**Kick-off: air-cooled spindle motor for CNC routers**

Router builders are asking us for a spindle motor that carries the cutter directly and needs no water circuit. Their machines cut wood, plastics and soft metals, often all day. We plan 2,000 a year.

**Fits the machine**
- It hangs nose down on a flat Z slide, on six M8 bolts: two columns 122 mm apart, three rows at 60 mm. The shaft axis is 60 mm from the slide.
- Room: 150 mm wide, 175 mm out from the slide, 375 mm long with collet nut. Mass 15 kg at most.
- The drive gives three-phase 220 V, 400 Hz, 16 A. Its cable is the only connection: screened, thin-walled, 4 x 2.5 mm², 9.9 mm across, coming from above. The installer fits M4 ring lugs.

**Work**
- 4.5 kW class, rated by the power taken from the drive; at least 3 kW at the cutter, continuously, in air up to 40 °C. Insulation class F.
- 12,000 to 24,000 rpm, clockwise seen from above.
- ER32 collets to DIN 6499, shanks up to 20 mm. Operators tighten the nut with up to 135 N m, using hand spanners.
- Cutting force at the collet: 500 N sideways with 300 N along the axis, either way. Bearing life 5,000 hours in that cut.
- Rotor balanced to G1.

**Surroundings and service**
- Fine wood dust everywhere: IP50 for the motor's inside and the connections.
- No opening over moving parts wider than 6 mm, apart from the tool end.
- A repair shop must be able to change all bearings without disturbing the wiring.

**Cost**
Works cost 650 euros at most, tooling spread over three years. Spend on precision only where the cutter feels it.

Processes and suppliers are open. Please come back with a layout, the main sizes, how each piece is made, and an honest verdict on every point above.

# The design

**What the brief means in numbers**

- Power: I assume a power factor of 0.75 and an efficiency of 0.8. The drive then supplies 1.73 x 220 x 16 x 0.75 = 4,570 W. About 3,660 W reach the cutter and 910 W become heat.
- Torque: for strength I put the full 4,500 W on the shaft: 4,500 / (2π x 400) = 1.79 N m. This is small; the 135 N m on the collet nut is the larger torque.
- Speed: 24,000 rpm at 400 Hz calls for two poles.

**Design decisions**

1. **The shaft drives its own fan.** A separate fan would keep blowing at low speed, but it needs its own supply and the drive cable is the only connection. A 76 mm fan on the shaft's tail needs none. The price is that airflow falls with speed.

2. **Cooling air goes round the motor, never through it.** Blowing through the windings cools better but carries wood dust into a 0.3 mm air gap. The fan instead feeds eight ducts in the corners of the body, and the air leaves at the nose.

3. **One extrusion is housing, ducts and mounting.** A round housing 103 mm across would leave 60 - 51.5 = 8.5 mm for a bracket, and add a joint in the path of the cutting force. A casting would need long cores for the narrow ducts. An aluminium 6063 extrusion, 103 x 120 mm and 200 mm long, gives ducts and 136 mm wide flanges in one section. This choice serves cost and mass. Solid webs are left where screws go.

4. **The front bearings sit mostly ahead of the body.** The cutter load acts 91 mm from the middle of the front pair, and the rear pair is 190 mm further up. The front carries 500 x 281 / 190 = 740 N, the rear 240 N. With the collet in the same place and the front pair starting at the body's end face, the overhang would grow by 29 mm and the front load to 500 x 281 / 161 = 870 N. So a nose projects 32 mm.

5. **The collet thread and the speed settle the front bearing.** The bearings go on from the tool end, over the M40 thread, so the bore must be at least 40 mm. The 7008 (40 x 68 x 15) with ceramic balls is rated for 26,000 rpm. The next size, 45 x 75, scales to about 26,000 x 54 / 60 = 23,400 rpm, too slow. The pair stands back to back, 10 mm apart, and fixes the shaft both ways. The inner spacer is ground 0.017 mm longer than the outer one, nominally, because the tight fit on the journal would otherwise raise the preload.

6. **The rear bearings slide.** Two 7004 bearings in tandem are rated for 40,000 rpm with steel balls, so ceramic is paid for only at the front. Two nested wave springs of 75 N draw the shaft rearward with 150 N. The outer rings have 2 mm of float.

7. **Bearing seats are steel, not aluminium.** Warmed by 40 K, an aluminium seat would open by 68 x 11.5e-6 x 40 = 0.03 mm more than the front bearing grows. Nose and rear seat are therefore C45.

8. **A slim, long rotor with a copper cage.** The rotor is 49.4 mm across and 100 mm long. Its copper end rings see a mean hoop stress of 8,900 x 54² = 26 MPa at full speed. A 60 mm rotor would raise that to 38 MPa, nearer the yield of copper softened by brazing. A cast aluminium cage takes less labour, but aluminium resists more and the extra heat would arise where no cooling air reaches. Twenty 4 mm bars are brazed into the rings.

9. **Shrink fits carry the torque.** The rotor fit is 0.04 mm tight on 30 mm. Even 10 MPa of remaining pressure holds 10 x 0.1 x π x 30 x 100 x 0.015 = 140 N m. The stator is 0.1 mm tight in the body, which loosens by about 0.001 mm per kelvin, so a set screw in a keyway backs it up.

10. **The winding runs in delta.** Each phase carries 16 / 1.73 = 9.2 A. Four strands of 0.71 mm wire give 1.58 mm², or 5.8 A/mm².

11. **The shaft's neck takes the spanner.** Flats 34 mm across hold the shaft. The neck is weakest where the collet taper leaves a 27.1 mm bore: as a 34 mm tube it sees 135,000 / 4,600 = 29 MPa. Nitrided 42CrMo4 gives hard wearing faces in the taper.

12. **Dust is stopped without rubbing.** A rubbing lip would run hot at this speed. The front lock nut turns inside the cap with 0.25 mm a side; a skirted ring covers the rear gap. Vanes on the fan's back relieve the pressure there.

13. **The connections sit on the face away from the slide.** A gland faces up towards the cable. The motor's leads have their own thin nuts, so they stay tight when the installer removes the cable. Sponge gaskets close on pads that limit their squeeze to 30%.

**Making 2,000 a year**

- Body: sawn from the extrusion, bored in one chucking, milled, tapped, anodised.
- Shaft, nose, seat, cap, cover, nuts and rings: turned; seats ground. Nose and rear seat each have bearing bore, spigot and flange face ground in one holding.
- Cores: stamped 0.35 mm sheet, interlocked. The thinnest bridge over a rotor bar is 0.9 mm.
- Cage: bars sawn, rings turned and drilled; after brazing, resin fills the play round the bars.
- Fan, cowl, box base and lid: injection moulded with draft. Only the lid needs a slide, for the gland hole.
- Insulation papers, gaskets and labels: die-cut.
- Bought: bearings, springs, collet, terminal board, gland, earth post, grommet, screws.

**Assembly**

1. Wind, bind and impregnate the stator with its leads; drop it into the heated body and lead the wires out.
2. Shrink balance rings and rotor onto the shaft. Fit front bearings, spacers and lock nut, then balance.
3. Pass the nose over the rotor, which clears its lip by 0.3 mm a side, and fit the cap.
4. Insert this cartridge; add rear seat, springs, bearings, lock nut and cover. The rear nut has a left-hand thread, so run-up tightens it.
5. Fit sealing ring, fan, disc and cowl.
6. Fit the terminal box and connect, test and close it. Add labels, nut and collet.

**Check against the brief**

- Slide bolts and axis: met; 122 x 60 mm pattern, axis at 60 mm.
- Room: met; 136 mm wide (limit 150), 156.6 mm out over the lid's raised sign (175), 338.5 mm long (375).
- Mass: met, 13 kg of 15.
- Supply and cable: met, but the gland ends at 10 mm, so most ordinary screened cables of this size will not fit.
- 3 kW continuous at 40 °C, class F: to be tested; 3.66 kW rests on assumed efficiency. The body should warm by roughly 33 K. The winding's rise, which class F limits to 105 K, and the fan's power must be calculated first.
- 12,000 to 24,000 rpm: to be tested hot at both ends. Loaded speed will fall slightly below field speed. The front bearings have only 8% in hand, and if 26,000 rpm is a single bearing's rating, a preloaded pair loses about a fifth: 20,800 rpm, too slow. The maker must confirm 24,000 rpm for the pair, or a faster pair of 40 mm bore must replace it. Long runs under 6,000 rpm should be avoided.
- Rotation: set by phase order; to be checked on each motor.
- ER32, 20 mm shanks: met; the shaft bore behind the taper is 21 mm. 135 N m: not shown; the neck's 29 MPa is torsion alone, and the collet's wedging and the spanner's pressure on the 3.4 mm wall must be added.
- Cutting force and 5,000 hours: to be tested; I estimate 6,500 hours to fatigue. The grease may give out sooner at this speed; its life is still to be worked out with the supplier.
- G1: to be tested. It allows 0.4 g mm per kilogram of rotor, while one trim screw shifts 3 g mm, twice the 1.4 g mm allowed to this rotor of about 3.6 kg, so the screws must be ground to weight.
- IP50: to be tested.
- Openings: met; grille slots are 4.5 mm, under the 6 mm limit.
- Bearing change: met; rear seat and cartridge come out with the wiring in place. The front spacers and the cap's spigot must be matched again to each new pair.
- Cost: not costed; before release, quotes and tooling over 6,000 motors must be summed against the 650 euros. The extrusion, ceramic balls only in front and standard bought parts serve it; the brazed cage and matched spacers work against it.

design.py (build123d, millimetres) builds the pieces and their assembly, and ends with product, the parts list, where each made piece names the folder of its shop programs. Its other words: bodies: what moves as one, the first standing still; joins: how the copies of a body hold; joints: a tree, each at 0 in the pose drawn; stops: copies that meet at the end of a range; order: each copy with the way it comes from, and how far; show: about six seconds of the product at work; stands: false if it is held, hung or bolted down; mounted: what a wall, door or bench holds; comes_out: pulls right out; part_of: the larger machine; in_place: wound, tied or threaded where it sits; yearly: how many are made in a year; spec: the ratings, loads, sizes and flows of such a product; harnesses: wires and cables with their ends, holds and runs, cut to length. Part 1 of 2:

FILE: design.py
"""Square air-cooled router spindle: 4.5 kW, 220 V, 400 Hz, 24,000 rpm, ER32. It hangs nose down; z = 0 is the collet's face."""
import math

from build123d import *


# Body: an extrusion with a mounting flange on each side
BODY_W, BODY_D, BODY_L, BODY_CORNER = 103, 120, 200, 2
FOOT_W, FOOT_T = 136, 10
FOOT_HOLE, FOOT_SPAN, FOOT_FIRST, FOOT_PITCH = 9, 122, 25, 60  # for six M8 bolts
DUCT_W, DUCT_D, BARREL_D, DUCT_RIB, DUCT_CORNER = 95, 108, 99, 3, 0.9  # eight air ducts
FIN_T, FIN_TIP, FIN_ANGLES = 2, 55, (58, 67, 113, 122)  # cooling fins in the two widest ducts
WEB_X, WEB_Y = 24, 62  # solid webs for the screws of nose and rear seat
BOX_WEB, BOX_CORNER_WEB = 50, (17, 12.5)  # and for those of the terminal box
CHANNEL_W, CHANNEL_FLOOR, CHANNEL_L, CHANNEL_CORNER = 14, 52, 43, 5  # for the leads, in the bore from the fan end
FRONT_REGISTER, STATOR_SEAT, REAR_REGISTER = 91, 90, 88
END_CIRCLE, NOSE_ANGLES, SEAT_ANGLES = 102, range(30, 360, 60), (30, 150, 210, 330)  # M5 screws
CORE_DRILL = {3: 2.5, 4: 3.3, 5: 4.2}
CLEAR = {4: 4.5, 5: 5.5}
TAPPED = {3: (4.8, 5.6), 4: (9.5, 11), 5: (14, 16.5)}  # depth of thread and of drill

# ER32 collet, socket and nut (DIN 6499)
ER_MOUTH, ER_ANGLE, ER_DEPTH, ER_THREAD, ER_PITCH = 32, 8, 34, 40, 1.5
COLLET_D, COLLET_L, COLLET_BORE, COLLET_SLIT = 33, 40, 12, 0.5
COLLET_CONE, COLLET_CONE_ANGLE, COLLET_GROOVE_D, COLLET_GROOVE_W, COLLET_GAUGE = 5.5, 30, 29.2, 3.6, 7.2
NUT_D, NUT_L = 50, 22.5
NUT_SLOT_W, NUT_SLOT_DEEP, NUT_SLOT_L, NUT_SLOT_CORNER, NUT_SLOT_END = 6, 2.8, 13, 0.5, 2
NUT_SEAT_L, LIP_FROM, LIP_TO, LIP_BORE, LIP_OFFSET = 4.8, 5.8, 7.8, 32.4, 1.2  # the lip pulls the collet out
NUT_RECESS_D, NUT_RELIEF_D, NUT_RELIEF_W = 35, 40.5, 3
NUT_TURN, SHAFT_TURN = 25, -24

# Bearings and what clamps them
FRONT_BORE, FRONT_OD, FRONT_B = 40, 68, 15  # 7008
REAR_BORE, REAR_OD, REAR_B = 20, 42, 12  # 7004
FRONT_BEARING, REAR_BEARING = (FRONT_BORE, FRONT_OD, FRONT_B, 1, 8.1, 17), (REAR_BORE, REAR_OD, REAR_B, 0.6, 6.35, 13)  # then corner, ball, balls
SHIELD_T, SHIELD_SUNK, SHIELD_GAP = 0.6, 0.3, 0.15  # their seals don't rub
FRONT_JOURNAL, REAR_JOURNAL = FRONT_BORE + 0.006, REAR_BORE + 0.004  # k4: the inner rings stay tight at full speed
THREAD_PLAY = 0.08  # the shaft's threads are 6g, so much under their size, and the bearings pass over them
FRONT_GAP, REAR_GAP = 10, 4  # lengths of the spacers
SPACER_OFFSET = 0.017  # the front inner spacer is ground so much longer, to suit the measured fit on the journal: 200 N of preload as mounted
FRONT_SHOULDER, FRONT_ABUTMENT, REAR_SHOULDER, REAR_ABUTMENT = 48, 62, 25, 35  # faces for inner and outer rings
WAVE_OD, WAVE_T, WAVE_H, WAVE_SPRINGS = 41.6, 0.5, 2, 2  # each 4 high when free; nested, they draw the shaft to the rear with 150 N
REAR_SEAT_D = REAR_OD + 0.008  # H5: the outer rings slide in it
SPIGOT_PLAY, SLIP, SEAL_GAP, FLOAT = 0.02, 0.04, 0.5, 2

# Nose, front cap and front lock nut
FLANGE_D, FLANGE_FLATS, FLANGE_T = 114, 101, 7
NOSE_D, NOSE_L = 90, 32
NOSE_SPIGOT, NOSE_LIP_D, NOSE_BORE_M5 = 16, 50, (9.5, 5)  # the lip passes over the rotor
VENT_CIRCLE, VENT_W, VENT_FROM, VENT_ARC = 104, 6, 40, 34  # four slots in the flange let the ducts' air out
CAP_D, CAP_T, CAP_BOSS_ROOT, CAP_BOSS_D, CAP_BOSS_H = 86, 15, 68, 62, 5
CAP_SPIGOT, CAP_CIRCLE, CAP_ANGLES, CAP_BORE_M4 = 3, 76, range(0, 360, 60), (7.5, 4.5)
CAP_GAP = 0.02  # the spigot is ground to suit the measured bearing set; the screws close this gap and clamp the outer rings by it
LOCK_D, LOCK_L = 50, 26
LOCK_COLLAR_FROM, LOCK_COLLAR_TO, LOCK_HOLE, LOCK_HOLE_DEEP, LOCK_HOLE_Z = 1.5, 11, 5, 5, 7  # labyrinth collar
LOCK_PILOT_D, LOCK_PILOT_L, LOCK_RELIEF_W = FRONT_BORE + 0.02, 6, 3  # its ground bore centres it on the journal

# Motor: two poles, 24 slots, 20 bars
STACK_L, STATOR_BORE, AIR_GAP, STATOR_SHRINK = 100, 50, 0.3, 0.1
KEY_SCREW, KEY_SCREW_L, KEYWAY_W, KEYWAY_DEEP = 5, 12, 5.5, 1.2  # a set screw guides the stator in and holds it when the body is hot
SLOTS, TOOTH, SLOT_MOUTH, SLOT_FROM, SLOT_CENTRE = 24, 2.5, 2, 25.7, 33.6
PAPER_T, WEDGE_LEG, WEDGE_BEND = 0.25, 3.5, 0.5  # the wedge is a U whose legs lap the liner
END_TURN_GAP, END_TURN_L, END_TURN_OD, END_TURN_ID, END_TURN_FLARE, END_TURN_EDGE = 4, 24, 81, 53, 61, 3
COIL_GROUPS, PHASE_PAPER_AT, BINDING_T = 6, 21, 0.5  # the groups lap like tiles at each end, with a paper between each two
ROTOR_BORE, ROTOR_SHRINK, BARS, BAR_D, BAR_HOLE, BAR_CIRCLE = 30, 0.04, 20, 4, 4.1, 43.5
END_RING_OD, END_RING_ID, END_RING_L = 49.2, 37, 8
BALANCE_D, BALANCE_T, BALANCE_HUB, BALANCE_L, FRONT_BALANCE_BORE = 46, 6, 35, 15, 31  # the front ring passes over the core's seat
TRIM_HOLES, TRIM_SCREW, TRIM_SCREW_L = 8, 3, 4  # in each ring; a screw trims 3 g mm

# Rear seat, lock nut, cover, sealing ring and fan
SEAT_FLANGE_D, SEAT_FLATS = 114.8, 97.8  # the flange centres the cowl
SEAT_FLANGE_T, SEAT_SPIGOT, SEAT_HUB, SEAT_L, SEAT_LIP = 5, 12, 52, 38, 2.5
INTAKE_CIRCLE, INTAKE_W, INTAKE_FROM, INTAKE_ARC = 111, 12, 42, 27  # it is cut away over the ducts
REAR_NUT_D, REAR_NUT_L, REAR_PITCH, SPANNER_CIRCLE, SPANNER_HOLE, SPANNER_DEEP = 32, 10, 1, 26, 3, 4  # M20 x 1, left hand
COVER_D, COVER_T, COVER_RECESS, COVER_CIRCLE, COVER_ANGLES, COVER_SINK = 64, 3.5, 1, 52, range(45, 360, 90), 9
SEAL_LAND, COVER_BOSS_D, COVER_BOSS_H = 18.5, 28, 3  # the boss closes on the shaft, and the ring's skirt hangs over it
RING_D, RING_T, RING_GAP = 34, 2, 1
FAN_SEAT, FAN_FLATS, FAN_PLAY, FAN_PRESS, FAN_LAND = 16, 13, 0.12, 0.08, 4  # pressed on a land that has no draft, driven by two flats
FAN_D, FAN_H, FAN_PLATE, FAN_HUB, BLADES, BLADE_T, BLADE_ROOT, BLADE_TIP = 76, 12, 2, 23, 9, 1.8, 10, 37
VANE_ROOT, VANE_H = 29, 4.5  # back vanes take the fan's pressure off the labyrinth and throw dust away from it
DISC_D, DISC_T, DISC_RECESS = 24, 4, 2  # it clamps the fan's hub, and its recess centres it on the shaft

# Washers: bore, outside, thickness; the sprung ones are drawn as plain rings, pressed flat
M4_WASHER, M4_LOCK_WASHER, M5_LOCK_WASHER, TOOTHED_WASHER = (4.3, 9, 0.8), (4.1, 7.6, 0.9), (5.1, 9.2, 1.2), (4.3, 8, 0.5)

# Shaft
NECK_D, NECK_FROM, NECK_TO, FLATS, FLATS_TO = 37, 30, 46, 34, 44
TOOL_BORE, TOOL_DEPTH, CENTRE_D = 21, 48, 8

# Cowl
COWL_H, COWL_ARCH, COWL_DRAFT, COWL_EDGE = 38.5, 145, 2.3, 3
WALL = 2.2  # of cowl and lid
WELL_AT, WELL_D, WELL_BORE, WELL_FLOOR, WELL_DRAFT = (9.5, 48), 11.5, 7.6, 3.6, 0.75  # four M4 screws into the rear seat, between the ducts
INLET_D, INLET_Z, INLET_T, GRILLE_SLOT, GRILLE_PITCH, GRILLE_SLOTS = 64, 28.5, 1.4, 4.5, 7, 8
RIB_Y, RIB_Z, RIB_T = 14.5, 29, 1.6  # two ribs under the grille

# Terminal box, in its own frame: x right, y to the rear, z off the body
BOX_X, BOX_UP, BOX_W, BOX_CORNER, BOX_SCREWS = -8.5, 146.5, 71, 6, 60
GASKET_T, GASKET_GAP, BASE_T = 2, 1.4, 2.8
CORNER_PAD_R, BOARD_PAD_R, PAD_PLAY = 9.5, 4.5, 0.3  # the screws clamp on pads, which set the gaskets' squeeze
BASE_LIP_H, BASE_LIP_T, BASE_LIP_PLAY = 3, 1.6, 0.3
LID_W, LID_H, LID_DRAFT, LID_BLEND, LID_EDGE, LID_ROOT = 61.5, 30.5, 1.5, 4.5, 2.5, 1.2
SCALLOP_AT, SCALLOP_R = 33.5, 12.5
BOSS_D, BOSS_Y, BOSS_Z, BOSS_FOOT = 28, 35, 15.5, 14
SIGN_R, SIGN_Y, SIGN_LINE, SIGN_H = 12, 3, 0.8, 0.5  # the raised warning triangle
GLAND_THREAD, GLAND_PITCH, GLAND_AF, GLAND_HEX, GLAND_GRIP, GLAND_H = 18, 1.5, 22, 6, 17, 24.5
GLAND_NECK, GLAND_SEAL, GLAND_CABLE, GLAND_TAIL = 18, 14, 10, 8
LEAD_AT, LEAD_HOLE, GROMMET_BORE, GROMMET_OD, GROMMET_L = (-BOX_X, 20.5), 12, 6.5, 16, 9  # the grommet grips the leads' sleeve, 6.7 across
EARTH_AT, EARTH_WINDOW, POST_AF, POST_H, POST_STUD, POST_TAPPED = (-5, -21.5), 10, 7, 20, 8, 8  # a post lifts the earth terminal to the studs' level, far from the gland
BOARD_Y, BOARD_W, BOARD_D, BOARD_H, BOARD_SEAT = -2, 40, 25, 10, 3.5
STUD_PITCH, STUD_ROWS, STUD_L, STUD_COLLAR = 14, 13, 12, 1
LUG_T, LUG_W, LEAD_NUT_H = 0.8, 8, 2  # M4 ring lugs, DIN 46237; a thin nut keeps each lead's lug tight when links or cable come off
BRIDGE_L, BRIDGE_W, BRIDGE_H, BRIDGE_T, BRIDGE_DRAFT = 7, 2.4, 3, 1.5, 3  # for heat-stabilised cable ties 2.5 wide
BRIDGES = {"U1": ((-9, 15), 180), "V1": ((23.3, BOARD_Y), 270)}  # place and heading of the two long leads there

# Wiring: six leads from the winding to the board, and the machine's cable from the gland to the board
MARKS = ("W2", "U2", "V2", "U1", "V1", "W1")  # the studs, row by row (IEC 60034-8); the links join the rows in delta
LEAD_WIRE, LEAD_D, PHASE_AMPS = "1.5 mm2 PTFE 600 V", 2.1, 9.2
LEAD_COLOURS = {"U1": "red", "V1": "yellow", "W1": "blue", "U2": "orange", "V2": "white", "W2": "violet"}
CABLE_D, SEAL_SQUEEZE, JACKET_IN, CORE_MM2, LINE_AMPS = 9.9, 0.2, 5, 2.5, 16
CORES = [("U1", "brown", LINE_AMPS), ("V1", "black", LINE_AMPS), ("W1", "grey", LINE_AMPS), ("PE", "green-yellow", 0)]
LUG_TURN = {"W2": 90, "U2": 110, "V2": 65, "U1": 130, "V1": -50, "W1": 50, "PE": 170}  # where the barrels point, from the box's x
CROWN_MARKS = {-1: ("V1", "W2", "U1"), 1: ("U2", "W1", "V2")}  # the coil ends round the rear end turns, to each side of the channel
LACING_FIRST, LACING_STEP, LACING_CIRCLE, LACED_D = 35, 45, 69, (4.9, 4.8, 2.7)  # degrees; three, two and one lead in their sleeve
JOINT_BEHIND, JOINT_CIRCLE = 30, 76  # each joint lies on its own, so many degrees behind its lacing
JOINT_RUN, LACING_RUN, CHANNEL_RUN = 18.5, 27, 30  # free lengths
SLEEVE_IN, SLEEVE_OUT = 10.5, 5  # the common sleeve's reach from the body's face
LEAD_WAYS = {  # from the sleeve to the lug: free lengths, points in the box's frame, and ties
    "W2": [34, (3, 24, 11), (-8, 24.5, 13)],
    "U2": [27, (4.5, 22.5, 12.5), (-2.5, 23, 15)],
    "V2": [27, (12, 22.5, 12), (19, 22.5, 15)],
    "U1": [22, (3, 17.5, 10.5), "U1 tie", 29, (-20.5, 12.5, 10.5), (-23.5, 5.5, 15)],
    "V1": [33, (15, 19.5, 11), (22.5, 11, 9), "V1 tie", 35, (22, -16, 11), (13, -21.5, 15.5)],
    "W1": [35, (13, 18, 10), (21.5, 14, 10.5), (24.5, 6.5, 14)]}
CORE_WAYS = {  # from the jacket to the lug, round the studs; the earth core is the longest
    "U1": [46, (-2.5, 21.5, 21), (-8.5, 18, 21.5), (-16, 17.5, 21.5), (-22, 14.5, 21.5), (-24.5, 8, 21.5)],
    "V1": [78, (4, 20, 23), (21, 11, 27), (25, -8, 26.5), (23.5, -17, 25), (15.5, -21.5, 22.5)],
    "W1": [46, (2.5, 21.5, 21), (8.5, 18, 21.5), (16, 17.5, 21.5), (22, 14.5, 21.5), (24.5, 8, 21.5)],
    "PE": [80, (-2, 20, 23), (-10, 17, 28), (-19.5, 17, 30), (-25.5, 8, 30), (-25.5, -14, 24)]}

# Labels
PLATE_W, PLATE_H, PLATE_CORNER, PLATE_UP = 80, 50, 5, 36
ARROW_W, ARROW_H, ARROW_UP, LABEL_T = 27, 9, 5.5, 0.2

# Heights along the axis
Z_BODY = 100
Z_MOUTH = COLLET_CONE + COLLET_GAUGE
Z_CAP = Z_BODY - NOSE_L
Z_FRONT = Z_CAP + CAP_SPIGOT
Z_SHOULDER = Z_FRONT + 2 * FRONT_B + FRONT_GAP
Z_STACK = Z_BODY + 44
Z_CROWN = Z_STACK + STACK_L + END_TURN_L
Z_END = Z_BODY + BODY_L
Z_SPRING = Z_END - SEAT_L + SEAT_LIP
Z_REAR = Z_SPRING + WAVE_H + (WAVE_SPRINGS - 1) * WAVE_T
Z_REAR_NUT = Z_REAR + 2 * REAR_B + REAR_GAP
Z_COVER = Z_END + SEAT_FLANGE_T
Z_LAND = Z_COVER + COVER_RECESS
Z_RING = Z_COVER + COVER_T + COVER_BOSS_H + RING_GAP
Z_FAN = Z_RING + RING_T
Z_DISC = Z_FAN + FAN_H
Z_TAIL = Z_DISC + DISC_RECESS - 0.5
Z_FLOOR = GASKET_GAP + BASE_T
Z_LID = Z_FLOOR + GASKET_GAP
Z_LUG = Z_FLOOR + BOARD_H + STUD_COLLAR
Z_LEAD_NUT = Z_LUG + LUG_T + M4_WASHER[2]
Z_LINK = Z_LEAD_NUT + LEAD_NUT_H
Z_CORE_LUG = Z_LINK + LUG_T
Z_EARTH = TOOTHED_WASHER[2] + POST_H
Z_GLAND = Z_LID + BOSS_Z

UP = (Align.CENTER, Align.CENTER, Align.MIN)
FLIP, BACKWARD = Rot(180, 0, 0), Rot(-90, 0, 0)
FRONT_FACE = Pos(0, -BODY_D / 2, Z_BODY) * Rot(90, 0, 0)
BOX = FRONT_FACE * Pos(BOX_X, BOX_UP)


def tan(degrees):
    return math.tan(math.radians(degrees))


def on_circle(d, angles):
    return [(d / 2 * math.cos(math.radians(a)), d / 2 * math.sin(math.radians(a))) for a in angles]


def corners(x, y):
    return [(x, y), (-x, y), (-x, -y), (x, -y)]


def over_ducts(start, arc):
    """Where an arc begins in each of the four corners."""
    return start, 180 - start - arc, 180 + start, 360 - start - arc


FOOT_HOLES = [(side * FOOT_SPAN / 2, FOOT_FIRST + k * FOOT_PITCH) for side in (-1, 1) for k in range(3)]
WELLS = corners(*WELL_AT)
LID_SCREWS = corners(BOX_SCREWS / 2, BOX_SCREWS / 2)
BOARD_SCREWS = [(side * STUD_PITCH / 2, BOARD_Y) for side in (-1, 1)]
STUDS = [(k * STUD_PITCH, BOARD_Y + row * STUD_ROWS / 2, row) for row in (1, -1) for k in (-1, 0, 1)]
BRIDGE_PLACES = [Pos(place) * Rot(0, 0, heading) for place, heading in BRIDGES.values()]
FACE_TAPS = [(BOX_X + x, BOX_UP + y) for x, y in (*LID_SCREWS, *BOARD_SCREWS, EARTH_AT)]


def contours(outside, inside):
    """The two contours of a turned piece, from corners (diameter, z) or (diameter, z, chamfer) with z rising."""
    def chamfered(chain):
        points = []
        for before, corner, after in zip(chain, chain[1:], chain[2:]):
            here = Vector(corner[0] / 2, corner[1])
            ways = [(Vector(p[0] / 2, p[1]) - here).normalized() for p in (before, after)]
            points += [(2 * p.X, p.Y) for p in (here + way * corner[2] for way in ways)] if len(corner) > 2 else [corner]
        return points
    return chamfered([inside[0], *outside, inside[-1]]), chamfered([outside[0], *inside, outside[-1]])


def ring(outside, inside, length):
    return [(outside, 0), (outside, length)], [(inside, 0), (inside, length)]


def revolved(outside, inside):
    with BuildPart() as piece:
        with BuildSketch(Plane.XZ):
            Polygon(*[(d / 2, z) for d, z in (*outside, *inside[::-1])], align=None)
        revolve(axis=Axis.Z)
    return piece.part


def tapped(size):
    """A blind tapped hole from z = 0 down: thread, the rest of the drilled hole and its point."""
    thread, drill = TAPPED[size]
    core = CORE_DRILL[size]
    return revolved([(0, -drill - 0.18 * core), (core, -drill), (core, -thread), (size, -thread), (size, 0)], [(0, 0)])


def drilled(d, depth):
    return revolved([(0, -depth - 0.3 * d), (d, -depth), (d, 0)], [(0, 0)])


def air_slots(circle, width, start, arc):
    with BuildSketch() as slots:
        for angle in over_ducts(start, arc):
            SlotArc(Edge.make_circle(circle / 2, start_angle=angle, end_angle=angle + arc), width)
    return slots.sketch


# ---------------------------------------------------------------- housing

def body_section(bore, stock=0.0):
    """The extrusion; stock lies on its mounting face."""
    with BuildSketch() as ducts:
        Rectangle(DUCT_W, DUCT_D)
        Circle(BARREL_D / 2, mode=Mode.SUBTRACT)
        Rectangle(WEB_X, BODY_D, mode=Mode.SUBTRACT)
        Rectangle(BODY_W, WEB_Y, mode=Mode.SUBTRACT)
        for side in (-1, 1):
            Rectangle(2 * BODY_W, DUCT_RIB, rotation=side * math.degrees(math.atan2(DUCT_D, DUCT_W)), mode=Mode.SUBTRACT)
        for angle in FIN_ANGLES:
            Rectangle(FIN_TIP, FIN_T, rotation=angle, align=(Align.MIN, Align.CENTER), mode=Mode.SUBTRACT)
        Rectangle(BOX_WEB, BODY_D, align=(Align.CENTER, Align.MAX), mode=Mode.SUBTRACT)
        with Locations((-BODY_W / 2, -BODY_D / 2)):
            Rectangle(*BOX_CORNER_WEB, align=(Align.MIN, Align.MIN), mode=Mode.SUBTRACT)
        fillet(ducts.vertices(), DUCT_CORNER)
    with BuildSketch() as section:
        Rectangle(BODY_W, BODY_D)
        with Locations((0, BODY_D / 2 - FOOT_T)):
            Rectangle(FOOT_W, FOOT_T + stock, align=(Align.CENTER, Align.MIN))
        fillet(section.vertices().group_by(Axis.Y)[0], BODY_CORNER)
        fillet(section.vertices().filter_by(lambda v: abs(v.Y - BODY_D / 2 + FOOT_T) < 0.01), BODY_CORNER / 2)
        Circle(bore / 2, mode=Mode.SUBTRACT)
        add(ducts.sketch, mode=Mode.SUBTRACT)
    return section.sketch


STACK_UP = Z_STACK - Z_BODY
KEY_UP = STACK_UP + STACK_L / 2
BODY_BORE = contours([(BODY_W, 0), (BODY_W, BODY_L)], [  # the stator stops at the last step
    (FRONT_REGISTER, 0, 0.5), (FRONT_REGISTER, STACK_UP - 3), (STATOR_SEAT, STACK_UP - 1), (STATOR_SEAT, STACK_UP + STACK_L),
    (REAR_REGISTER, STACK_UP + STACK_L), (REAR_REGISTER, BODY_L, 0.5)])[1]


def make_body():
    front = Plane.XZ.offset(BODY_D / 2)
    with BuildPart() as body:
        extrude(body_section(REAR_REGISTER - 1), amount=BODY_L)
        add(revolved(BODY_BORE, [(0, 0), (0, BODY_L)]), mode=Mode.SUBTRACT)
        with BuildSketch(Plane.XZ.offset(-BODY_D / 2)):
            with Locations(*FOOT_HOLES):
                Circle(FOOT_HOLE / 2)
        extrude(amount=FOOT_T, mode=Mode.SUBTRACT)
        with BuildSketch(front):  # the leads come out here
            with Locations((BOX_X + LEAD_AT[0], BOX_UP + LEAD_AT[1])):
                Circle(LEAD_HOLE / 2)
        extrude(amount=-BODY_D / 2, mode=Mode.SUBTRACT)
        with BuildSketch(Plane.XY.offset(BODY_L)):
            RectangleRounded(CHANNEL_W, CHANNEL_FLOOR, CHANNEL_CORNER, align=(Align.CENTER, Align.MAX))
        extrude(amount=-CHANNEL_L, mode=Mode.SUBTRACT)
        holes = [Pos(0, BODY_D / 2, KEY_UP) * BACKWARD * drilled(KEY_SCREW, BODY_D / 2)]  # tapped for the stator's set screw
        holes += [front.location * Pos(p) * tapped(4) for p in FACE_TAPS]
        holes += [Pos(p) * FLIP * tapped(5) for p in on_circle(END_CIRCLE, NOSE_ANGLES)]
        holes += [Pos(*p, BODY_L) * tapped(5) for p in on_circle(END_CIRCLE, SEAT_ANGLES)]
        add(holes, mode=Mode.SUBTRACT)
    return body.part


BEARING_FLOOR = Z_SHOULDER - Z_BODY
NOSE = contours(
    [(NOSE_D, -NOSE_L, 0.5), (NOSE_D, -FLANGE_T), (FLANGE_D, -FLANGE_T, 0.3), (FLANGE_D, 0, 0.3),
     (FRONT_REGISTER - SPIGOT_PLAY, 0), (FRONT_REGISTER - SPIGOT_PLAY, NOSE_SPIGOT, 1)],
    [(FRONT_OD, -NOSE_L, 0.5), (FRONT_OD, BEARING_FLOOR), (FRONT_ABUTMENT, BEARING_FLOOR), (FRONT_ABUTMENT, BEARING_FLOOR + 1),
     (NOSE_LIP_D, BEARING_FLOOR + 1), (NOSE_LIP_D, NOSE_SPIGOT)])


def make_nose():
    with BuildPart() as nose:
        add(revolved(*NOSE))
        Box(FLANGE_FLATS, 2 * FLANGE_D, 4 * NOSE_L, mode=Mode.INTERSECT)
        extrude(air_slots(VENT_CIRCLE, VENT_W, VENT_FROM, VENT_ARC), amount=NOSE_L, both=True, mode=Mode.SUBTRACT)
        with Locations(*[Pos(*p, -FLANGE_T) * FLIP for p in on_circle(END_CIRCLE, NOSE_ANGLES)]):
            CounterBoreHole(CLEAR[5] / 2, NOSE_BORE_M5[0] / 2, NOSE_BORE_M5[1], FLANGE_T)
        add([Pos(*p, -NOSE_L) * FLIP * tapped(4) for p in on_circle(CAP_CIRCLE, CAP_ANGLES)], mode=Mode.SUBTRACT)
    return nose.part


CAP_FLOOR = CAP_SPIGOT - LOCK_COLLAR_TO - SEAL_GAP
FRONT_CAP = contours(
    [(CAP_BOSS_D, -CAP_T - CAP_BOSS_H), (CAP_BOSS_ROOT, -CAP_T), (CAP_D, -CAP_T, 0.5), (CAP_D, -CAP_GAP, 0.3),
     (FRONT_OD - SLIP, -CAP_GAP), (FRONT_OD - SLIP, CAP_SPIGOT, 0.3)],
    [(LOCK_D + SEAL_GAP, -CAP_T - CAP_BOSS_H, 0.3), (LOCK_D + SEAL_GAP, CAP_FLOOR), (FRONT_ABUTMENT, CAP_FLOOR), (FRONT_ABUTMENT, CAP_SPIGOT)])


def make_front_cap():
    with BuildPart() as cap:
        add(revolved(*FRONT_CAP))
        with Locations(*[Pos(*p, -CAP_T) * FLIP for p in on_circle(CAP_CIRCLE, CAP_ANGLES)]):
            CounterBoreHole(CLEAR[4] / 2, CAP_BORE_M4[0] / 2, CAP_BORE_M4[1], CAP_T)
    return cap.part


REAR_SEAT = contours(
    [(SEAT_HUB, -SEAT_L, 1), (SEAT_HUB, -SEAT_SPIGOT), (REAR_REGISTER - SPIGOT_PLAY, -SEAT_SPIGOT, 1), (REAR_REGISTER - SPIGOT_PLAY, 0),
     (SEAT_FLANGE_D, 0, 0.3), (SEAT_FLANGE_D, SEAT_FLANGE_T, 0.3)],
    [(REAR_SHOULDER + 2 * SEAL_GAP, -SEAT_L), (REAR_SHOULDER + 2 * SEAL_GAP, SEAT_LIP - SEAT_L), (REAR_SEAT_D, SEAT_LIP - SEAT_L), (REAR_SEAT_D, SEAT_FLANGE_T, 0.5)])


def make_rear_seat():
    with BuildPart() as seat:
        add(revolved(*REAR_SEAT))
        Box(SEAT_FLATS, 2 * SEAT_FLANGE_D, 4 * SEAT_L, mode=Mode.INTERSECT)
        extrude(air_slots(INTAKE_CIRCLE, INTAKE_W, INTAKE_FROM, INTAKE_ARC), amount=SEAT_L, both=True, mode=Mode.SUBTRACT)
        with Locations(*on_circle(END_CIRCLE, SEAT_ANGLES)):
            Hole(CLEAR[5] / 2)
        with Locations(*WELLS):
            Hole(4 / 2)
        add([Pos(*p, SEAT_FLANGE_T) * tapped(4) for p in on_circle(COVER_CIRCLE, COVER_ANGLES)], mode=Mode.SUBTRACT)
    return seat.part


COVER_SPIGOT, COVER_TOP = Z_COVER - Z_REAR_NUT - FLOAT, COVER_T + COVER_BOSS_H
REAR_COVER = contours(  # its spigot stands clear of the outer rings
    [(REAR_OD - SLIP, -COVER_SPIGOT, 0.3), (REAR_OD - SLIP, 0), (COVER_D, 0, 0.3), (COVER_D, COVER_T, 0.3), (COVER_BOSS_D, COVER_T), (COVER_BOSS_D, COVER_TOP, 0.3)],
    [(REAR_ABUTMENT, -COVER_SPIGOT), (REAR_ABUTMENT, COVER_RECESS), (SEAL_LAND + SEAL_GAP, COVER_RECESS), (SEAL_LAND + SEAL_GAP, COVER_TOP)])


def make_rear_cover():
    with BuildPart() as cover:
        add(revolved(*REAR_COVER))
        with Locations(*[(*p, COVER_T) for p in on_circle(COVER_CIRCLE, COVER_ANGLES)]):
            CounterSinkHole(CLEAR[4] / 2, COVER_SINK / 2, COVER_T, 90)
    return cover.part


def cowl_form(inset):
    with BuildPart() as form:
        with BuildSketch():
            Rectangle(BODY_W - 2 * inset, BODY_D - 2 * inset)
        extrude(amount=COWL_H + 1, taper=COWL_DRAFT)
        with Locations((0, 0, COWL_H - COWL_ARCH)):
            Cylinder(COWL_ARCH - inset, 2 * BODY_D, rotation=(90, 0, 0), mode=Mode.INTERSECT)
        fillet(form.edges().filter_by(lambda e: e.center().Z > 1), COWL_EDGE - inset)
    return form.part


def grille_ribs():
    with BuildPart() as ribs:
        with BuildSketch(Plane.XY.offset(RIB_Z)):
            with GridLocations(0, 2 * RIB_Y, 1, 2):
                Rectangle(2 * INLET_D, RIB_T)
        extrude(amount=COWL_H, taper=-WELL_DRAFT)
        Cylinder(INLET_D / 2, COWL_H + 1, align=UP, mode=Mode.INTERSECT)
        add(cowl_form(0), mode=Mode.INTERSECT)
    return ribs.part


def make_cowl():
    with BuildPart() as cowl:
        with BuildSketch(Plane.XY.offset(SEAT_FLANGE_T)):  # screw wells
            with Locations(*WELLS):
                Circle(WELL_D / 2)
        extrude(amount=COWL_H, taper=-WELL_DRAFT)
        add(revolved([(INLET_D + INLET_T, INLET_Z), (INLET_D + 1.5 * INLET_T, COWL_H)],  # inlet ring over the fan
                     [(INLET_D - INLET_T, INLET_Z), (INLET_D - 1.5 * INLET_T, COWL_H)]))
        add(cowl_form(WALL / 2), mode=Mode.INTERSECT)
        add(cowl_form(0) - cowl_form(WALL))
        with BuildSketch(Plane.XY.offset(SEAT_FLANGE_T + WELL_FLOOR)):
            with Locations(*WELLS):
                Circle(WELL_BORE / 2)
        extrude(amount=COWL_H, taper=-WELL_DRAFT, mode=Mode.SUBTRACT)
        with Locations(*WELLS):
            Hole(CLEAR[4] / 2)
        with BuildSketch(Plane.XY.offset(INLET_Z)):  # grille
            for k in range(GRILLE_SLOTS):
                x = (k - (GRILLE_SLOTS - 1) / 2) * GRILLE_PITCH
                reach = math.sqrt((INLET_D / 2 - WALL - GRILLE_SLOT / 2) ** 2 - x ** 2)
                SlotCenterPoint((x, 0), (x, reach), GRILLE_SLOT)
        extrude(amount=COWL_H, mode=Mode.SUBTRACT)
        add(grille_ribs())
    return cowl.part


# ---------------------------------------------------------------- shaft and what it carries

TAPER_END = ER_MOUTH - 2 * ER_DEPTH * tan(ER_ANGLE)
ROTOR_SEAT, BALANCE_SEAT = ROTOR_BORE + ROTOR_SHRINK, FRONT_BALANCE_BORE + ROTOR_SHRINK
Z_SEAT_FROM, Z_SEAT_STEP, Z_SEAT_TO = Z_STACK - BALANCE_L, Z_STACK - 2, Z_STACK + STACK_L + BALANCE_L + 1
Z_JOURNAL = Z_FRONT - LOCK_PILOT_L
NECK_STEP = (ER_THREAD - NECK_D) / 2
FRONT_THREAD_RELIEF, REAR_THREAD_RELIEF = (37.7, Z_JOURNAL - LOCK_RELIEF_W, Z_JOURNAL), (18.4, Z_REAR_NUT - 1, Z_REAR_NUT + 1.5)
FRONT_WHEEL_RELIEF, ROTOR_WHEEL_RELIEF, REAR_WHEEL_RELIEF = (39.4, Z_SHOULDER - 2, Z_SHOULDER), (30.4, Z_SEAT_FROM, Z_SEAT_FROM + 2), (19.4, Z_REAR, Z_REAR + 2)
SHAFT = contours(
    [(ER_THREAD, Z_MOUTH, 1), (ER_THREAD, FRONT_THREAD_RELIEF[1]), (FRONT_JOURNAL, Z_JOURNAL), (FRONT_JOURNAL, Z_SHOULDER),
     (FRONT_SHOULDER, Z_SHOULDER, 0.3), (FRONT_SHOULDER, Z_SEAT_FROM, 2), (BALANCE_SEAT, Z_SEAT_FROM), (BALANCE_SEAT, Z_SEAT_STEP),
     (ROTOR_SEAT, Z_SEAT_STEP + 1), (ROTOR_SEAT, Z_SEAT_TO, 1), (REAR_SHOULDER, Z_SEAT_TO), (REAR_SHOULDER, Z_REAR, 0.3),
     (REAR_JOURNAL, Z_REAR), (REAR_JOURNAL, REAR_THREAD_RELIEF[1]), (REAR_BORE, REAR_THREAD_RELIEF[2]), (REAR_BORE, Z_LAND - (REAR_BORE - SEAL_LAND) / 2),
     (SEAL_LAND, Z_LAND), (SEAL_LAND, Z_RING), (FAN_SEAT, Z_RING), (FAN_SEAT, Z_TAIL, 0.3)], [(0, Z_MOUTH), (0, Z_TAIL)])
NECK = [(ER_THREAD, NECK_FROM - NECK_STEP), (NECK_D, NECK_FROM), (NECK_D, NECK_TO), (ER_THREAD, NECK_TO + NECK_STEP)]
SOCKET = [(ER_MOUTH, Z_MOUTH), (TAPER_END, Z_MOUTH + ER_DEPTH), (TOOL_BORE, Z_MOUTH + ER_DEPTH)]  # ER32


def make_shaft():
    with BuildPart() as shaft:
        add(revolved(*SHAFT))
        add(revolved([(NUT_D, NECK[0][1]), (NUT_D, NECK[-1][1])], NECK), mode=Mode.SUBTRACT)
        for d, start, end in (FRONT_THREAD_RELIEF, FRONT_WHEEL_RELIEF, ROTOR_WHEEL_RELIEF, REAR_WHEEL_RELIEF, REAR_THREAD_RELIEF):
            add(revolved([(NUT_D, start), (NUT_D, end)], [(d, start), (d, end)]), mode=Mode.SUBTRACT)
        add(revolved(SOCKET, [(0, Z_MOUTH), (0, Z_MOUTH + ER_DEPTH)]), mode=Mode.SUBTRACT)
        add(Pos(0, 0, Z_MOUTH) * FLIP * drilled(TOOL_BORE, TOOL_DEPTH), mode=Mode.SUBTRACT)
        with Locations((0, 0, Z_TAIL)):  # fan screw and grinding centre
            add(tapped(5), mode=Mode.SUBTRACT)
            CounterSinkHole(CORE_DRILL[5] / 2, CENTRE_D / 2, CENTRE_D, 60)
        with Locations((0, 0, NECK_FROM)):  # spanner flats
            with PolarLocations(FLATS / 2, 2):
                Box(NECK_D, NECK_D, FLATS_TO - NECK_FROM, align=(Align.MIN, Align.CENTER, Align.MIN), mode=Mode.SUBTRACT)
        with Locations((0, 0, Z_FAN - 0.5)):  # they drive the fan
            with PolarLocations(FAN_FLATS / 2, 2):
                Box(FAN_SEAT, FAN_SEAT, 2 * FAN_H, align=(Align.MIN, Align.CENTER, Align.MIN), mode=Mode.SUBTRACT)
    return shaft.part


COLLET_FACE = COLLET_D - 2 * COLLET_CONE * tan(COLLET_CONE_ANGLE)
NUT_SEAT_D = COLLET_FACE + 2 * NUT_SEAT_L * tan(COLLET_CONE_ANGLE)
LIP_TURNED = LIP_BORE - 2 * LIP_OFFSET - 0.2
COLLET_NUT = contours(
    [(NUT_D, 0, 1), (NUT_D, NUT_L, 0.5)],
    [(COLLET_FACE, 0), (NUT_SEAT_D, NUT_SEAT_L), (NUT_RECESS_D, NUT_SEAT_L), (NUT_RECESS_D, LIP_FROM), (LIP_TURNED, LIP_FROM), (LIP_TURNED, LIP_TO),
     (NUT_RELIEF_D, LIP_TO), (NUT_RELIEF_D, LIP_TO + NUT_RELIEF_W), (ER_THREAD, LIP_TO + NUT_RELIEF_W), (ER_THREAD, NUT_L, 0.3)])


def make_collet_nut():
    with BuildPart() as slot:
        with BuildSketch(Plane.YZ):
            RectangleRounded(NUT_SLOT_W, 2 * NUT_SLOT_L, NUT_SLOT_END)
        extrude(amount=NUT_SLOT_W)
        fillet(slot.faces().sort_by(Axis.X)[0].edges(), NUT_SLOT_CORNER)
    with BuildPart() as nut:
        add(revolved(*COLLET_NUT))
        with Locations((LIP_OFFSET, 0, LIP_FROM)):
            Cylinder(LIP_BORE / 2, LIP_TO - LIP_FROM, align=UP, mode=Mode.SUBTRACT)
        with PolarLocations(NUT_D / 2 - NUT_SLOT_DEEP, 6):
            add(slot.part, mode=Mode.SUBTRACT)
    return nut.part


LOCK_THREAD_TO = -LOCK_PILOT_L - LOCK_RELIEF_W
FRONT_LOCK_NUT = contours(  # M40 x 1.5
    [(LOCK_D, -LOCK_L, 0.5), (LOCK_D, -LOCK_COLLAR_TO), (FRONT_ABUTMENT - 2 * SEAL_GAP, -LOCK_COLLAR_TO, 0.3), (FRONT_ABUTMENT - 2 * SEAL_GAP, -LOCK_COLLAR_FROM, 0.3),
     (FRONT_SHOULDER, -LOCK_COLLAR_FROM), (FRONT_SHOULDER, 0)],
    [(ER_THREAD, -LOCK_L, 0.3), (ER_THREAD, LOCK_THREAD_TO), (NUT_RELIEF_D, LOCK_THREAD_TO), (NUT_RELIEF_D, -LOCK_PILOT_L), (LOCK_PILOT_D, -LOCK_PILOT_L), (LOCK_PILOT_D, 0, 0.3)])


def make_front_lock_nut():
    with BuildPart() as nut:
        add(revolved(*FRONT_LOCK_NUT))
        with Locations((0, 0, -LOCK_HOLE_Z)):  # for a hook spanner
            with PolarLocations(FRONT_ABUTMENT / 2 - SEAL_GAP, 4):
                add(drilled(LOCK_HOLE, LOCK_HOLE_DEEP), rotation=(0, 90, 0), mode=Mode.SUBTRACT)
    return nut.part


REAR_LOCK_NUT = contours(
    [(REAR_SHOULDER + 1, 0), (REAR_NUT_D, 2), (REAR_NUT_D, REAR_NUT_L, 0.3)], [(REAR_BORE, 0, 0.3), (REAR_BORE, REAR_NUT_L, 0.3)])


def make_rear_lock_nut():
    with BuildPart() as nut:
        add(revolved(*REAR_LOCK_NUT))
        with Locations((0, 0, REAR_NUT_L)):  # for a pin spanner
            with PolarLocations(SPANNER_CIRCLE / 2, 4):
                add(drilled(SPANNER_HOLE, SPANNER_DEEP), mode=Mode.SUBTRACT)
    return nut.part


# Spacers, balance rings, the labyrinth ring and the fan's disc
FRONT_INNER_SPACER = ring(FRONT_SHOULDER, FRONT_BORE + SLIP, FRONT_GAP + SPACER_OFFSET)
FRONT_OUTER_SPACER = ring(FRONT_OD - 2 * SLIP, FRONT_ABUTMENT - 3, FRONT_GAP)
REAR_INNER_SPACER = ring(REAR_SHOULDER, REAR_BORE + SLIP, REAR_GAP)
REAR_OUTER_SPACER = ring(REAR_OD - 2 * SLIP, REAR_ABUTMENT, REAR_GAP)
RING_SKIRT, RING_BORE = COVER_BOSS_D + SEAL_GAP, FAN_SEAT + SPIGOT_PLAY
SEALING_RING = contours([(RING_D, -COVER_BOSS_H, 0.3), (RING_D, RING_T, 0.3)],
                        [(RING_SKIRT, -COVER_BOSS_H), (RING_SKIRT, 0), (RING_BORE, 0, 0.4), (RING_BORE, RING_T)])
FAN_DISC = contours([(DISC_D, 0, 0.3), (DISC_D, DISC_T, 0.3)], [(RING_BORE, 0, 0.2), (RING_BORE, DISC_RECESS), (CLEAR[5], DISC_RECESS), (CLEAR[5], DISC_T)])
TRIM_PLACES = [Rot(0, 0, 360 / TRIM_HOLES * k) * Pos(BALANCE_D / 2, 0, BALANCE_T / 2) * Rot(0, 90, 0) for k in range(TRIM_HOLES)]


def balance_contours(bore):
    return contours([(BALANCE_D, 0, 0.5), (BALANCE_D, BALANCE_T, 0.5), (BALANCE_HUB, BALANCE_T), (BALANCE_HUB, BALANCE_L, 0.3)], [(bore, 0, 0.5), (bore, BALANCE_L, 0.5)])


def make_front_inner_spacer():
    return revolved(*FRONT_INNER_SPACER)


def make_front_outer_spacer():
    return revolved(*FRONT_OUTER_SPACER)


def make_rear_inner_spacer():
    return revolved(*REAR_INNER_SPACER)


def make_rear_outer_spacer():
    return revolved(*REAR_OUTER_SPACER)


def make_balance_ring(bore=ROTOR_BORE):
    with BuildPart() as collar:
        add(revolved(*balance_contours(bore)))
        add([place * tapped(TRIM_SCREW) for place in TRIM_PLACES], mode=Mode.SUBTRACT)
    return collar.part


def make_front_balance_ring():
    return make_balance_ring(FRONT_BALANCE_BORE)


def make_sealing_ring():
    return revolved(*SEALING_RING)


def make_fan_disc():
    return revolved(*FAN_DISC)


def make_fan():  # a radial impeller whose blades brace the plate against the hub
    with BuildPart() as fan:
        with BuildSketch():
            Circle(FAN_D / 2)
        extrude(amount=FAN_PLATE, taper=1)
        with BuildSketch() as star:
            Circle(FAN_HUB / 2)
            with PolarLocations((BLADE_ROOT + BLADE_TIP) / 2, BLADES):
                SlotOverall(BLADE_TIP - BLADE_ROOT, BLADE_T)
            fillet(star.vertices().filter_by(lambda v: abs(math.hypot(v.X, v.Y) - FAN_HUB / 2) < 0.01), 1)
        extrude(amount=FAN_H, taper=1)
        fillet([edge for wire in fan.faces().filter_by(Plane.XY).sort_by(Axis.Z)[1].inner_wires() for edge in wire.edges()], 0.6)
        with BuildSketch(Plane(FLIP)):
            with PolarLocations((VANE_ROOT + BLADE_TIP) / 2, BLADES, 180 / BLADES):
                SlotOverall(BLADE_TIP - VANE_ROOT, BLADE_T)
        extrude(amount=VANE_H, taper=1)
        with BuildSketch(Plane.XY.offset(FAN_LAND)) as bore:
            Circle((FAN_SEAT - FAN_PRESS) / 2)
            Rectangle(FAN_FLATS + FAN_PLAY, FAN_SEAT, mode=Mode.INTERSECT)
        extrude(amount=-FAN_LAND, mode=Mode.SUBTRACT)
        extrude(bore.sketch, amount=FAN_H, taper=-0.5, mode=Mode.SUBTRACT)
    return fan.part


# ---------------------------------------------------------------- motor

ROTOR_D = STATOR_BORE - 2 * AIR_GAP
SLOT_R, SLOT_L = SLOT_CENTRE * math.sin(math.pi / SLOTS) - TOOTH / 2, STACK_L + 2 * END_TURN_GAP
STACK_ENDS = [Pos(), Pos(0, 0, STACK_L) * FLIP]
PHASE_PAPERS = [Rot(0, 0, 360 / COIL_GROUPS * k) * Plane.YZ.offset(PHASE_PAPER_AT).location for k in range(COIL_GROUPS)]
BAR_PLACES = on_circle(BAR_CIRCLE, range(0, 360, 360 // BARS))


def slot_half_width(x, inset=0.0):
    return x * tan(180 / SLOTS) - (TOOTH / 2 + inset) / math.cos(math.pi / SLOTS)


def slot_section(start, inset=0.0):
    """A round-bottomed slot between two parallel teeth, from the radius start outward."""
    tangent = SLOT_CENTRE - (SLOT_R - inset) * math.sin(math.pi / SLOTS)
    with BuildSketch() as slot:
        with BuildLine():
            sides = Polyline(*[(x, side * slot_half_width(x, inset)) for x, side in ((tangent, 1), (start, 1), (start, -1), (tangent, -1))])
            ThreePointArc(sides @ 1, (SLOT_CENTRE + SLOT_R - inset, 0), sides @ 0)
        make_face()
    return slot.sketch


def make_stator_core(stock=0.0):
    with BuildPart() as core:
        with BuildSketch():
            Circle((STATOR_SEAT + STATOR_SHRINK) / 2 + stock)
            Circle(STATOR_BORE / 2 - stock, mode=Mode.SUBTRACT)
            with PolarLocations(0, SLOTS):
                add(slot_section(SLOT_FROM), mode=Mode.SUBTRACT)
            with PolarLocations(STATOR_BORE / 2, SLOTS):
                Rectangle(2 * SLOT_MOUTH, SLOT_MOUTH, mode=Mode.SUBTRACT)
            with Locations((0, STATOR_SEAT / 2)):
                Rectangle(KEYWAY_W, 2 * KEYWAY_DEEP, mode=Mode.SUBTRACT)
        extrude(amount=STACK_L)
    return core.part

def make_slot_liner():
    with BuildPart() as liner:
        with BuildSketch(Plane.XY.offset(-END_TURN_GAP)):
            add(slot_section(SLOT_FROM))
            add(slot_section(SLOT_FROM - 1, PAPER_T), mode=Mode.SUBTRACT)
        extrude(amount=SLOT_L)
    return liner.part


def slot_room(inset):
    """The slot inside its liner, or inside the wedge as well, with the wedge's two bends."""
    with BuildSketch() as room:
        add(slot_section(SLOT_FROM + inset, PAPER_T + inset))
        fillet(room.vertices().group_by(Axis.X)[0], WEDGE_BEND + PAPER_T - inset)
    return room.sketch


def wedge_section():
    with BuildSketch() as wedge:
        add(slot_room(0))
        add(slot_room(PAPER_T), mode=Mode.SUBTRACT)
        split(bisect_by=Plane.YZ.offset(SLOT_FROM + WEDGE_LEG), keep=Keep.BOTTOM)
    return wedge.sketch


def make_slot_wedge():
    with BuildPart() as wedge:
        extrude(Pos(0, 0, -END_TURN_GAP) * wedge_section(), amount=SLOT_L, dir=(0, 0, 1))
    return wedge.part


def make_phase_paper():
    """It reaches through the end turns, from their bore to the binding."""
    inner, flare, outer = (math.sqrt((d / 2) ** 2 - (PHASE_PAPER_AT + PAPER_T) ** 2) for d in (END_TURN_ID, END_TURN_FLARE, END_TURN_OD))
    with BuildPart() as paper:
        with BuildSketch():
            Polygon((inner, -END_TURN_GAP), (flare, -END_TURN_L), (outer, -END_TURN_L), (outer, -END_TURN_GAP), align=None)
        extrude(amount=PAPER_T)
    return paper.part


def make_end_turn_binding():
    return revolved(*ring(END_TURN_OD + 2 * BINDING_T, END_TURN_OD, END_TURN_L - END_TURN_GAP))


def make_winding():  # the room that its wires fill
    with BuildPart() as winding:
        with BuildSketch(Plane.XZ) as end_turns:
            Polygon((END_TURN_ID / 2, -END_TURN_GAP), (END_TURN_FLARE / 2, -END_TURN_L), (END_TURN_OD / 2, -END_TURN_L), (END_TURN_OD / 2, -END_TURN_GAP), align=None)
            fillet(end_turns.vertices().filter_by(lambda v: v.X > END_TURN_ID / 2 + 1), END_TURN_EDGE)
        revolve(axis=Axis.Z)
        with Locations(*PHASE_PAPERS):
            Box(END_TURN_OD, END_TURN_L, PAPER_T, align=(Align.MIN, Align.MAX, Align.MIN), mode=Mode.SUBTRACT)
        add(STACK_ENDS[1] * winding.part)
        with BuildSketch(Plane.XY.offset(-END_TURN_GAP)):
            with PolarLocations(0, SLOTS):
                add(slot_room(0) - wedge_section())
        extrude(amount=SLOT_L)
    return winding.part


def make_rotor_core(stock=0.0):
    with BuildPart() as core:
        with BuildSketch():
            Circle(ROTOR_D / 2 + stock)
            Circle(ROTOR_BORE / 2 - stock, mode=Mode.SUBTRACT)
            with Locations(*BAR_PLACES):
                Circle(BAR_HOLE / 2, mode=Mode.SUBTRACT)
        extrude(amount=STACK_L)
    return core.part


def make_rotor_bar():
    with BuildPart() as bar:
        Cylinder(BAR_D / 2, STACK_L + 2 * END_RING_L, align=UP)
    return bar.part


def make_end_ring():
    with BuildPart() as end_ring:
        add(revolved(*ring(END_RING_OD, END_RING_ID, END_RING_L)))
        with Locations(*BAR_PLACES):
            Hole(BAR_HOLE / 2)
    return end_ring.part


# ---------------------------------------------------------------- terminal box and labels

def lid_outline(inset=0.0):
    """The lid's wall: a square, scalloped round the four screws."""
    with BuildSketch() as outline:
        Rectangle(LID_W - 2 * inset, LID_W - 2 * inset)
        with Locations(*corners(SCALLOP_AT, SCALLOP_AT)):
            Circle(SCALLOP_R + inset, mode=Mode.SUBTRACT)
        fillet(outline.vertices(), max(LID_BLEND - inset, 1))
    return outline.sketch


def box_flange():
    with BuildSketch() as flange:
        RectangleRounded(BOX_W, BOX_W, BOX_CORNER)
        with Locations(*LID_SCREWS):
            Circle(CLEAR[4] / 2, mode=Mode.SUBTRACT)
    return flange.sketch


def box_floor(lead_hole):
    with BuildSketch() as floor:  # holes for leads, earth post and board
        add(box_flange())
        for places, d in (([LEAD_AT], lead_hole), ([EARTH_AT], EARTH_WINDOW), (BOARD_SCREWS, CLEAR[4])):
            with Locations(*places):
                Circle(d / 2, mode=Mode.SUBTRACT)
    return floor.sketch


def pad_circles(board, play=0.0):
    with BuildSketch() as circles:
        with Locations(*corners(SCALLOP_AT, SCALLOP_AT)):
            Circle(CORNER_PAD_R + play)
        if board:
            with Locations(*BOARD_SCREWS):
                Circle(BOARD_PAD_R + play)
    return circles.sketch


def make_base_gasket():
    with BuildPart() as gasket:
        with BuildSketch():
            add(box_floor(GROMMET_OD + 1))
            add(pad_circles(board=True, play=PAD_PLAY), mode=Mode.SUBTRACT)
        extrude(amount=GASKET_T)
    return gasket.part


def make_lid_gasket():
    with BuildPart() as gasket:
        with BuildSketch():
            add(box_flange())
            add(lid_outline(WALL), mode=Mode.SUBTRACT)
            add(pad_circles(board=False, play=PAD_PLAY), mode=Mode.SUBTRACT)
        extrude(amount=GASKET_T)
    return gasket.part


def tie_windows():
    """The openings under the tie bridges, cored through the floor."""
    with BuildPart() as windows:
        with BuildSketch():
            with Locations(*BRIDGE_PLACES):
                Rectangle(BRIDGE_L - 2 * BRIDGE_T, BRIDGE_W + BRIDGE_T)
        extrude(amount=BASE_T + BRIDGE_H - BRIDGE_T, taper=BRIDGE_DRAFT)
    return windows.part


def make_box_base():
    with BuildPart() as base:
        extrude(box_floor(LEAD_HOLE), amount=BASE_T)
        extrude(box_floor(LEAD_HOLE) & pad_circles(board=True), amount=GASKET_GAP, dir=(0, 0, -1))
        with BuildSketch(Plane.XY.offset(BASE_T)):  # the lip that centres gasket and lid
            add(lid_outline(WALL + BASE_LIP_PLAY))
            add(lid_outline(WALL + BASE_LIP_PLAY + BASE_LIP_T), mode=Mode.SUBTRACT)
        extrude(amount=BASE_LIP_H)
        with BuildSketch(Plane.XY.offset(BASE_T)):  # tie bridges
            with Locations(*BRIDGE_PLACES):
                Rectangle(BRIDGE_L, BRIDGE_W)
        extrude(amount=BRIDGE_H, taper=BRIDGE_DRAFT)
        add(tie_windows(), mode=Mode.SUBTRACT)
    return base.part


def lid_form(inset):
    with BuildPart() as form:
        extrude(lid_outline(inset), amount=LID_H - inset, taper=LID_DRAFT)
        fillet(form.edges().group_by(Axis.Z)[-1], max(LID_EDGE - inset, 0.8))
    return form.part


def boss_pocket():
    """It cores out the foot of the gland's boss."""
    with BuildPart() as pocket:
        with BuildSketch():
            with Locations((0, (LID_W / 2 - WALL + BOSS_Y) / 2)):
                SlotOverall(BOSS_FOOT - WALL, WALL)
        extrude(amount=2 * WALL, taper=LID_DRAFT)
    return pocket.part


def make_box_lid(gland_hole=GLAND_THREAD):
    wall = Plane.XZ.offset(-LID_W / 2 + 2 * WALL)
    with BuildPart() as lid:
        extrude(box_flange(), amount=WALL)
        fillet(lid.faces().sort_by(Axis.Z)[-1].outer_wire().edges(), 1)
        add(lid_form(0))
        flange = lid.faces().filter_by(Plane.XY).sort_by(Axis.Z)[1]
        fillet(flange.inner_wires().sort_by(SortBy.LENGTH)[-1].edges(), LID_ROOT)
        with BuildSketch(wall):  # boss for the gland
            with Locations((0, BOSS_Z)):
                Circle(BOSS_D / 2)
            with Locations((0, WALL / 2)):
                Rectangle(BOSS_FOOT, BOSS_Z, align=(Align.CENTER, Align.MIN))
        extrude(amount=wall.origin.Y - BOSS_Y, taper=2)
        add([lid_form(WALL), boss_pocket()], mode=Mode.SUBTRACT)
        with Locations((0, LID_W / 2, BOSS_Z)):  # M18 x 1.5
            Cylinder(gland_hole / 2, BOSS_D, rotation=(90, 0, 0), mode=Mode.SUBTRACT)
        with BuildSketch(Plane.XY.offset(LID_H)):
            with Locations((0, SIGN_Y)):
                RegularPolygon(SIGN_R, 3, rotation=-90)
                RegularPolygon(SIGN_R - 2 * SIGN_LINE, 3, rotation=-90, mode=Mode.SUBTRACT)
                Polygon((-1.5, 4), (-0.5, 0), (-2, 0), (0.5, -6), (0, -1.5), (2, -1.5), (0.5, 4), align=None)
        extrude(amount=SIGN_H)
        extrude(box_flange() & pad_circles(board=False), amount=GASKET_GAP, dir=(0, 0, -1))
    return lid.part


def make_rating_label():
    with BuildPart() as label:
        with BuildSketch():
            RectangleRounded(PLATE_W, PLATE_H, PLATE_CORNER)
        extrude(amount=LABEL_T)
    return label.part


def make_arrow_label():
    with BuildPart() as label:
        with BuildSketch():
            RectangleRounded(ARROW_W, ARROW_H, 0.5)
        extrude(amount=LABEL_T)
    return label.part


# ---------------------------------------------------------------- bought parts

def make_outer_ring(bore, outside, width, corner, ball, balls):
    """Of an angular contact bearing, in one with its two seals; its thick face lies on z = 0."""
    mean = (bore + outside) / 2
    with BuildPart() as race:
        add(revolved(*contours([(outside, 0, corner), (outside, width, corner)],
                               [(mean + 0.4 * ball, 0), (mean + 0.4 * ball, width / 2), (mean + 0.94 * ball, width / 2), (mean + 0.94 * ball, width)])))
        with Locations((0, 0, width / 2)):
            Torus(mean / 2, 0.52 * ball, mode=Mode.SUBTRACT)
        with Locations((0, 0, SHIELD_SUNK), (0, 0, width - SHIELD_SUNK - SHIELD_T)):
            add(revolved(*ring(mean + ball, mean - 0.6 * ball + 2 * SHIELD_GAP, SHIELD_T)))
    return race.part
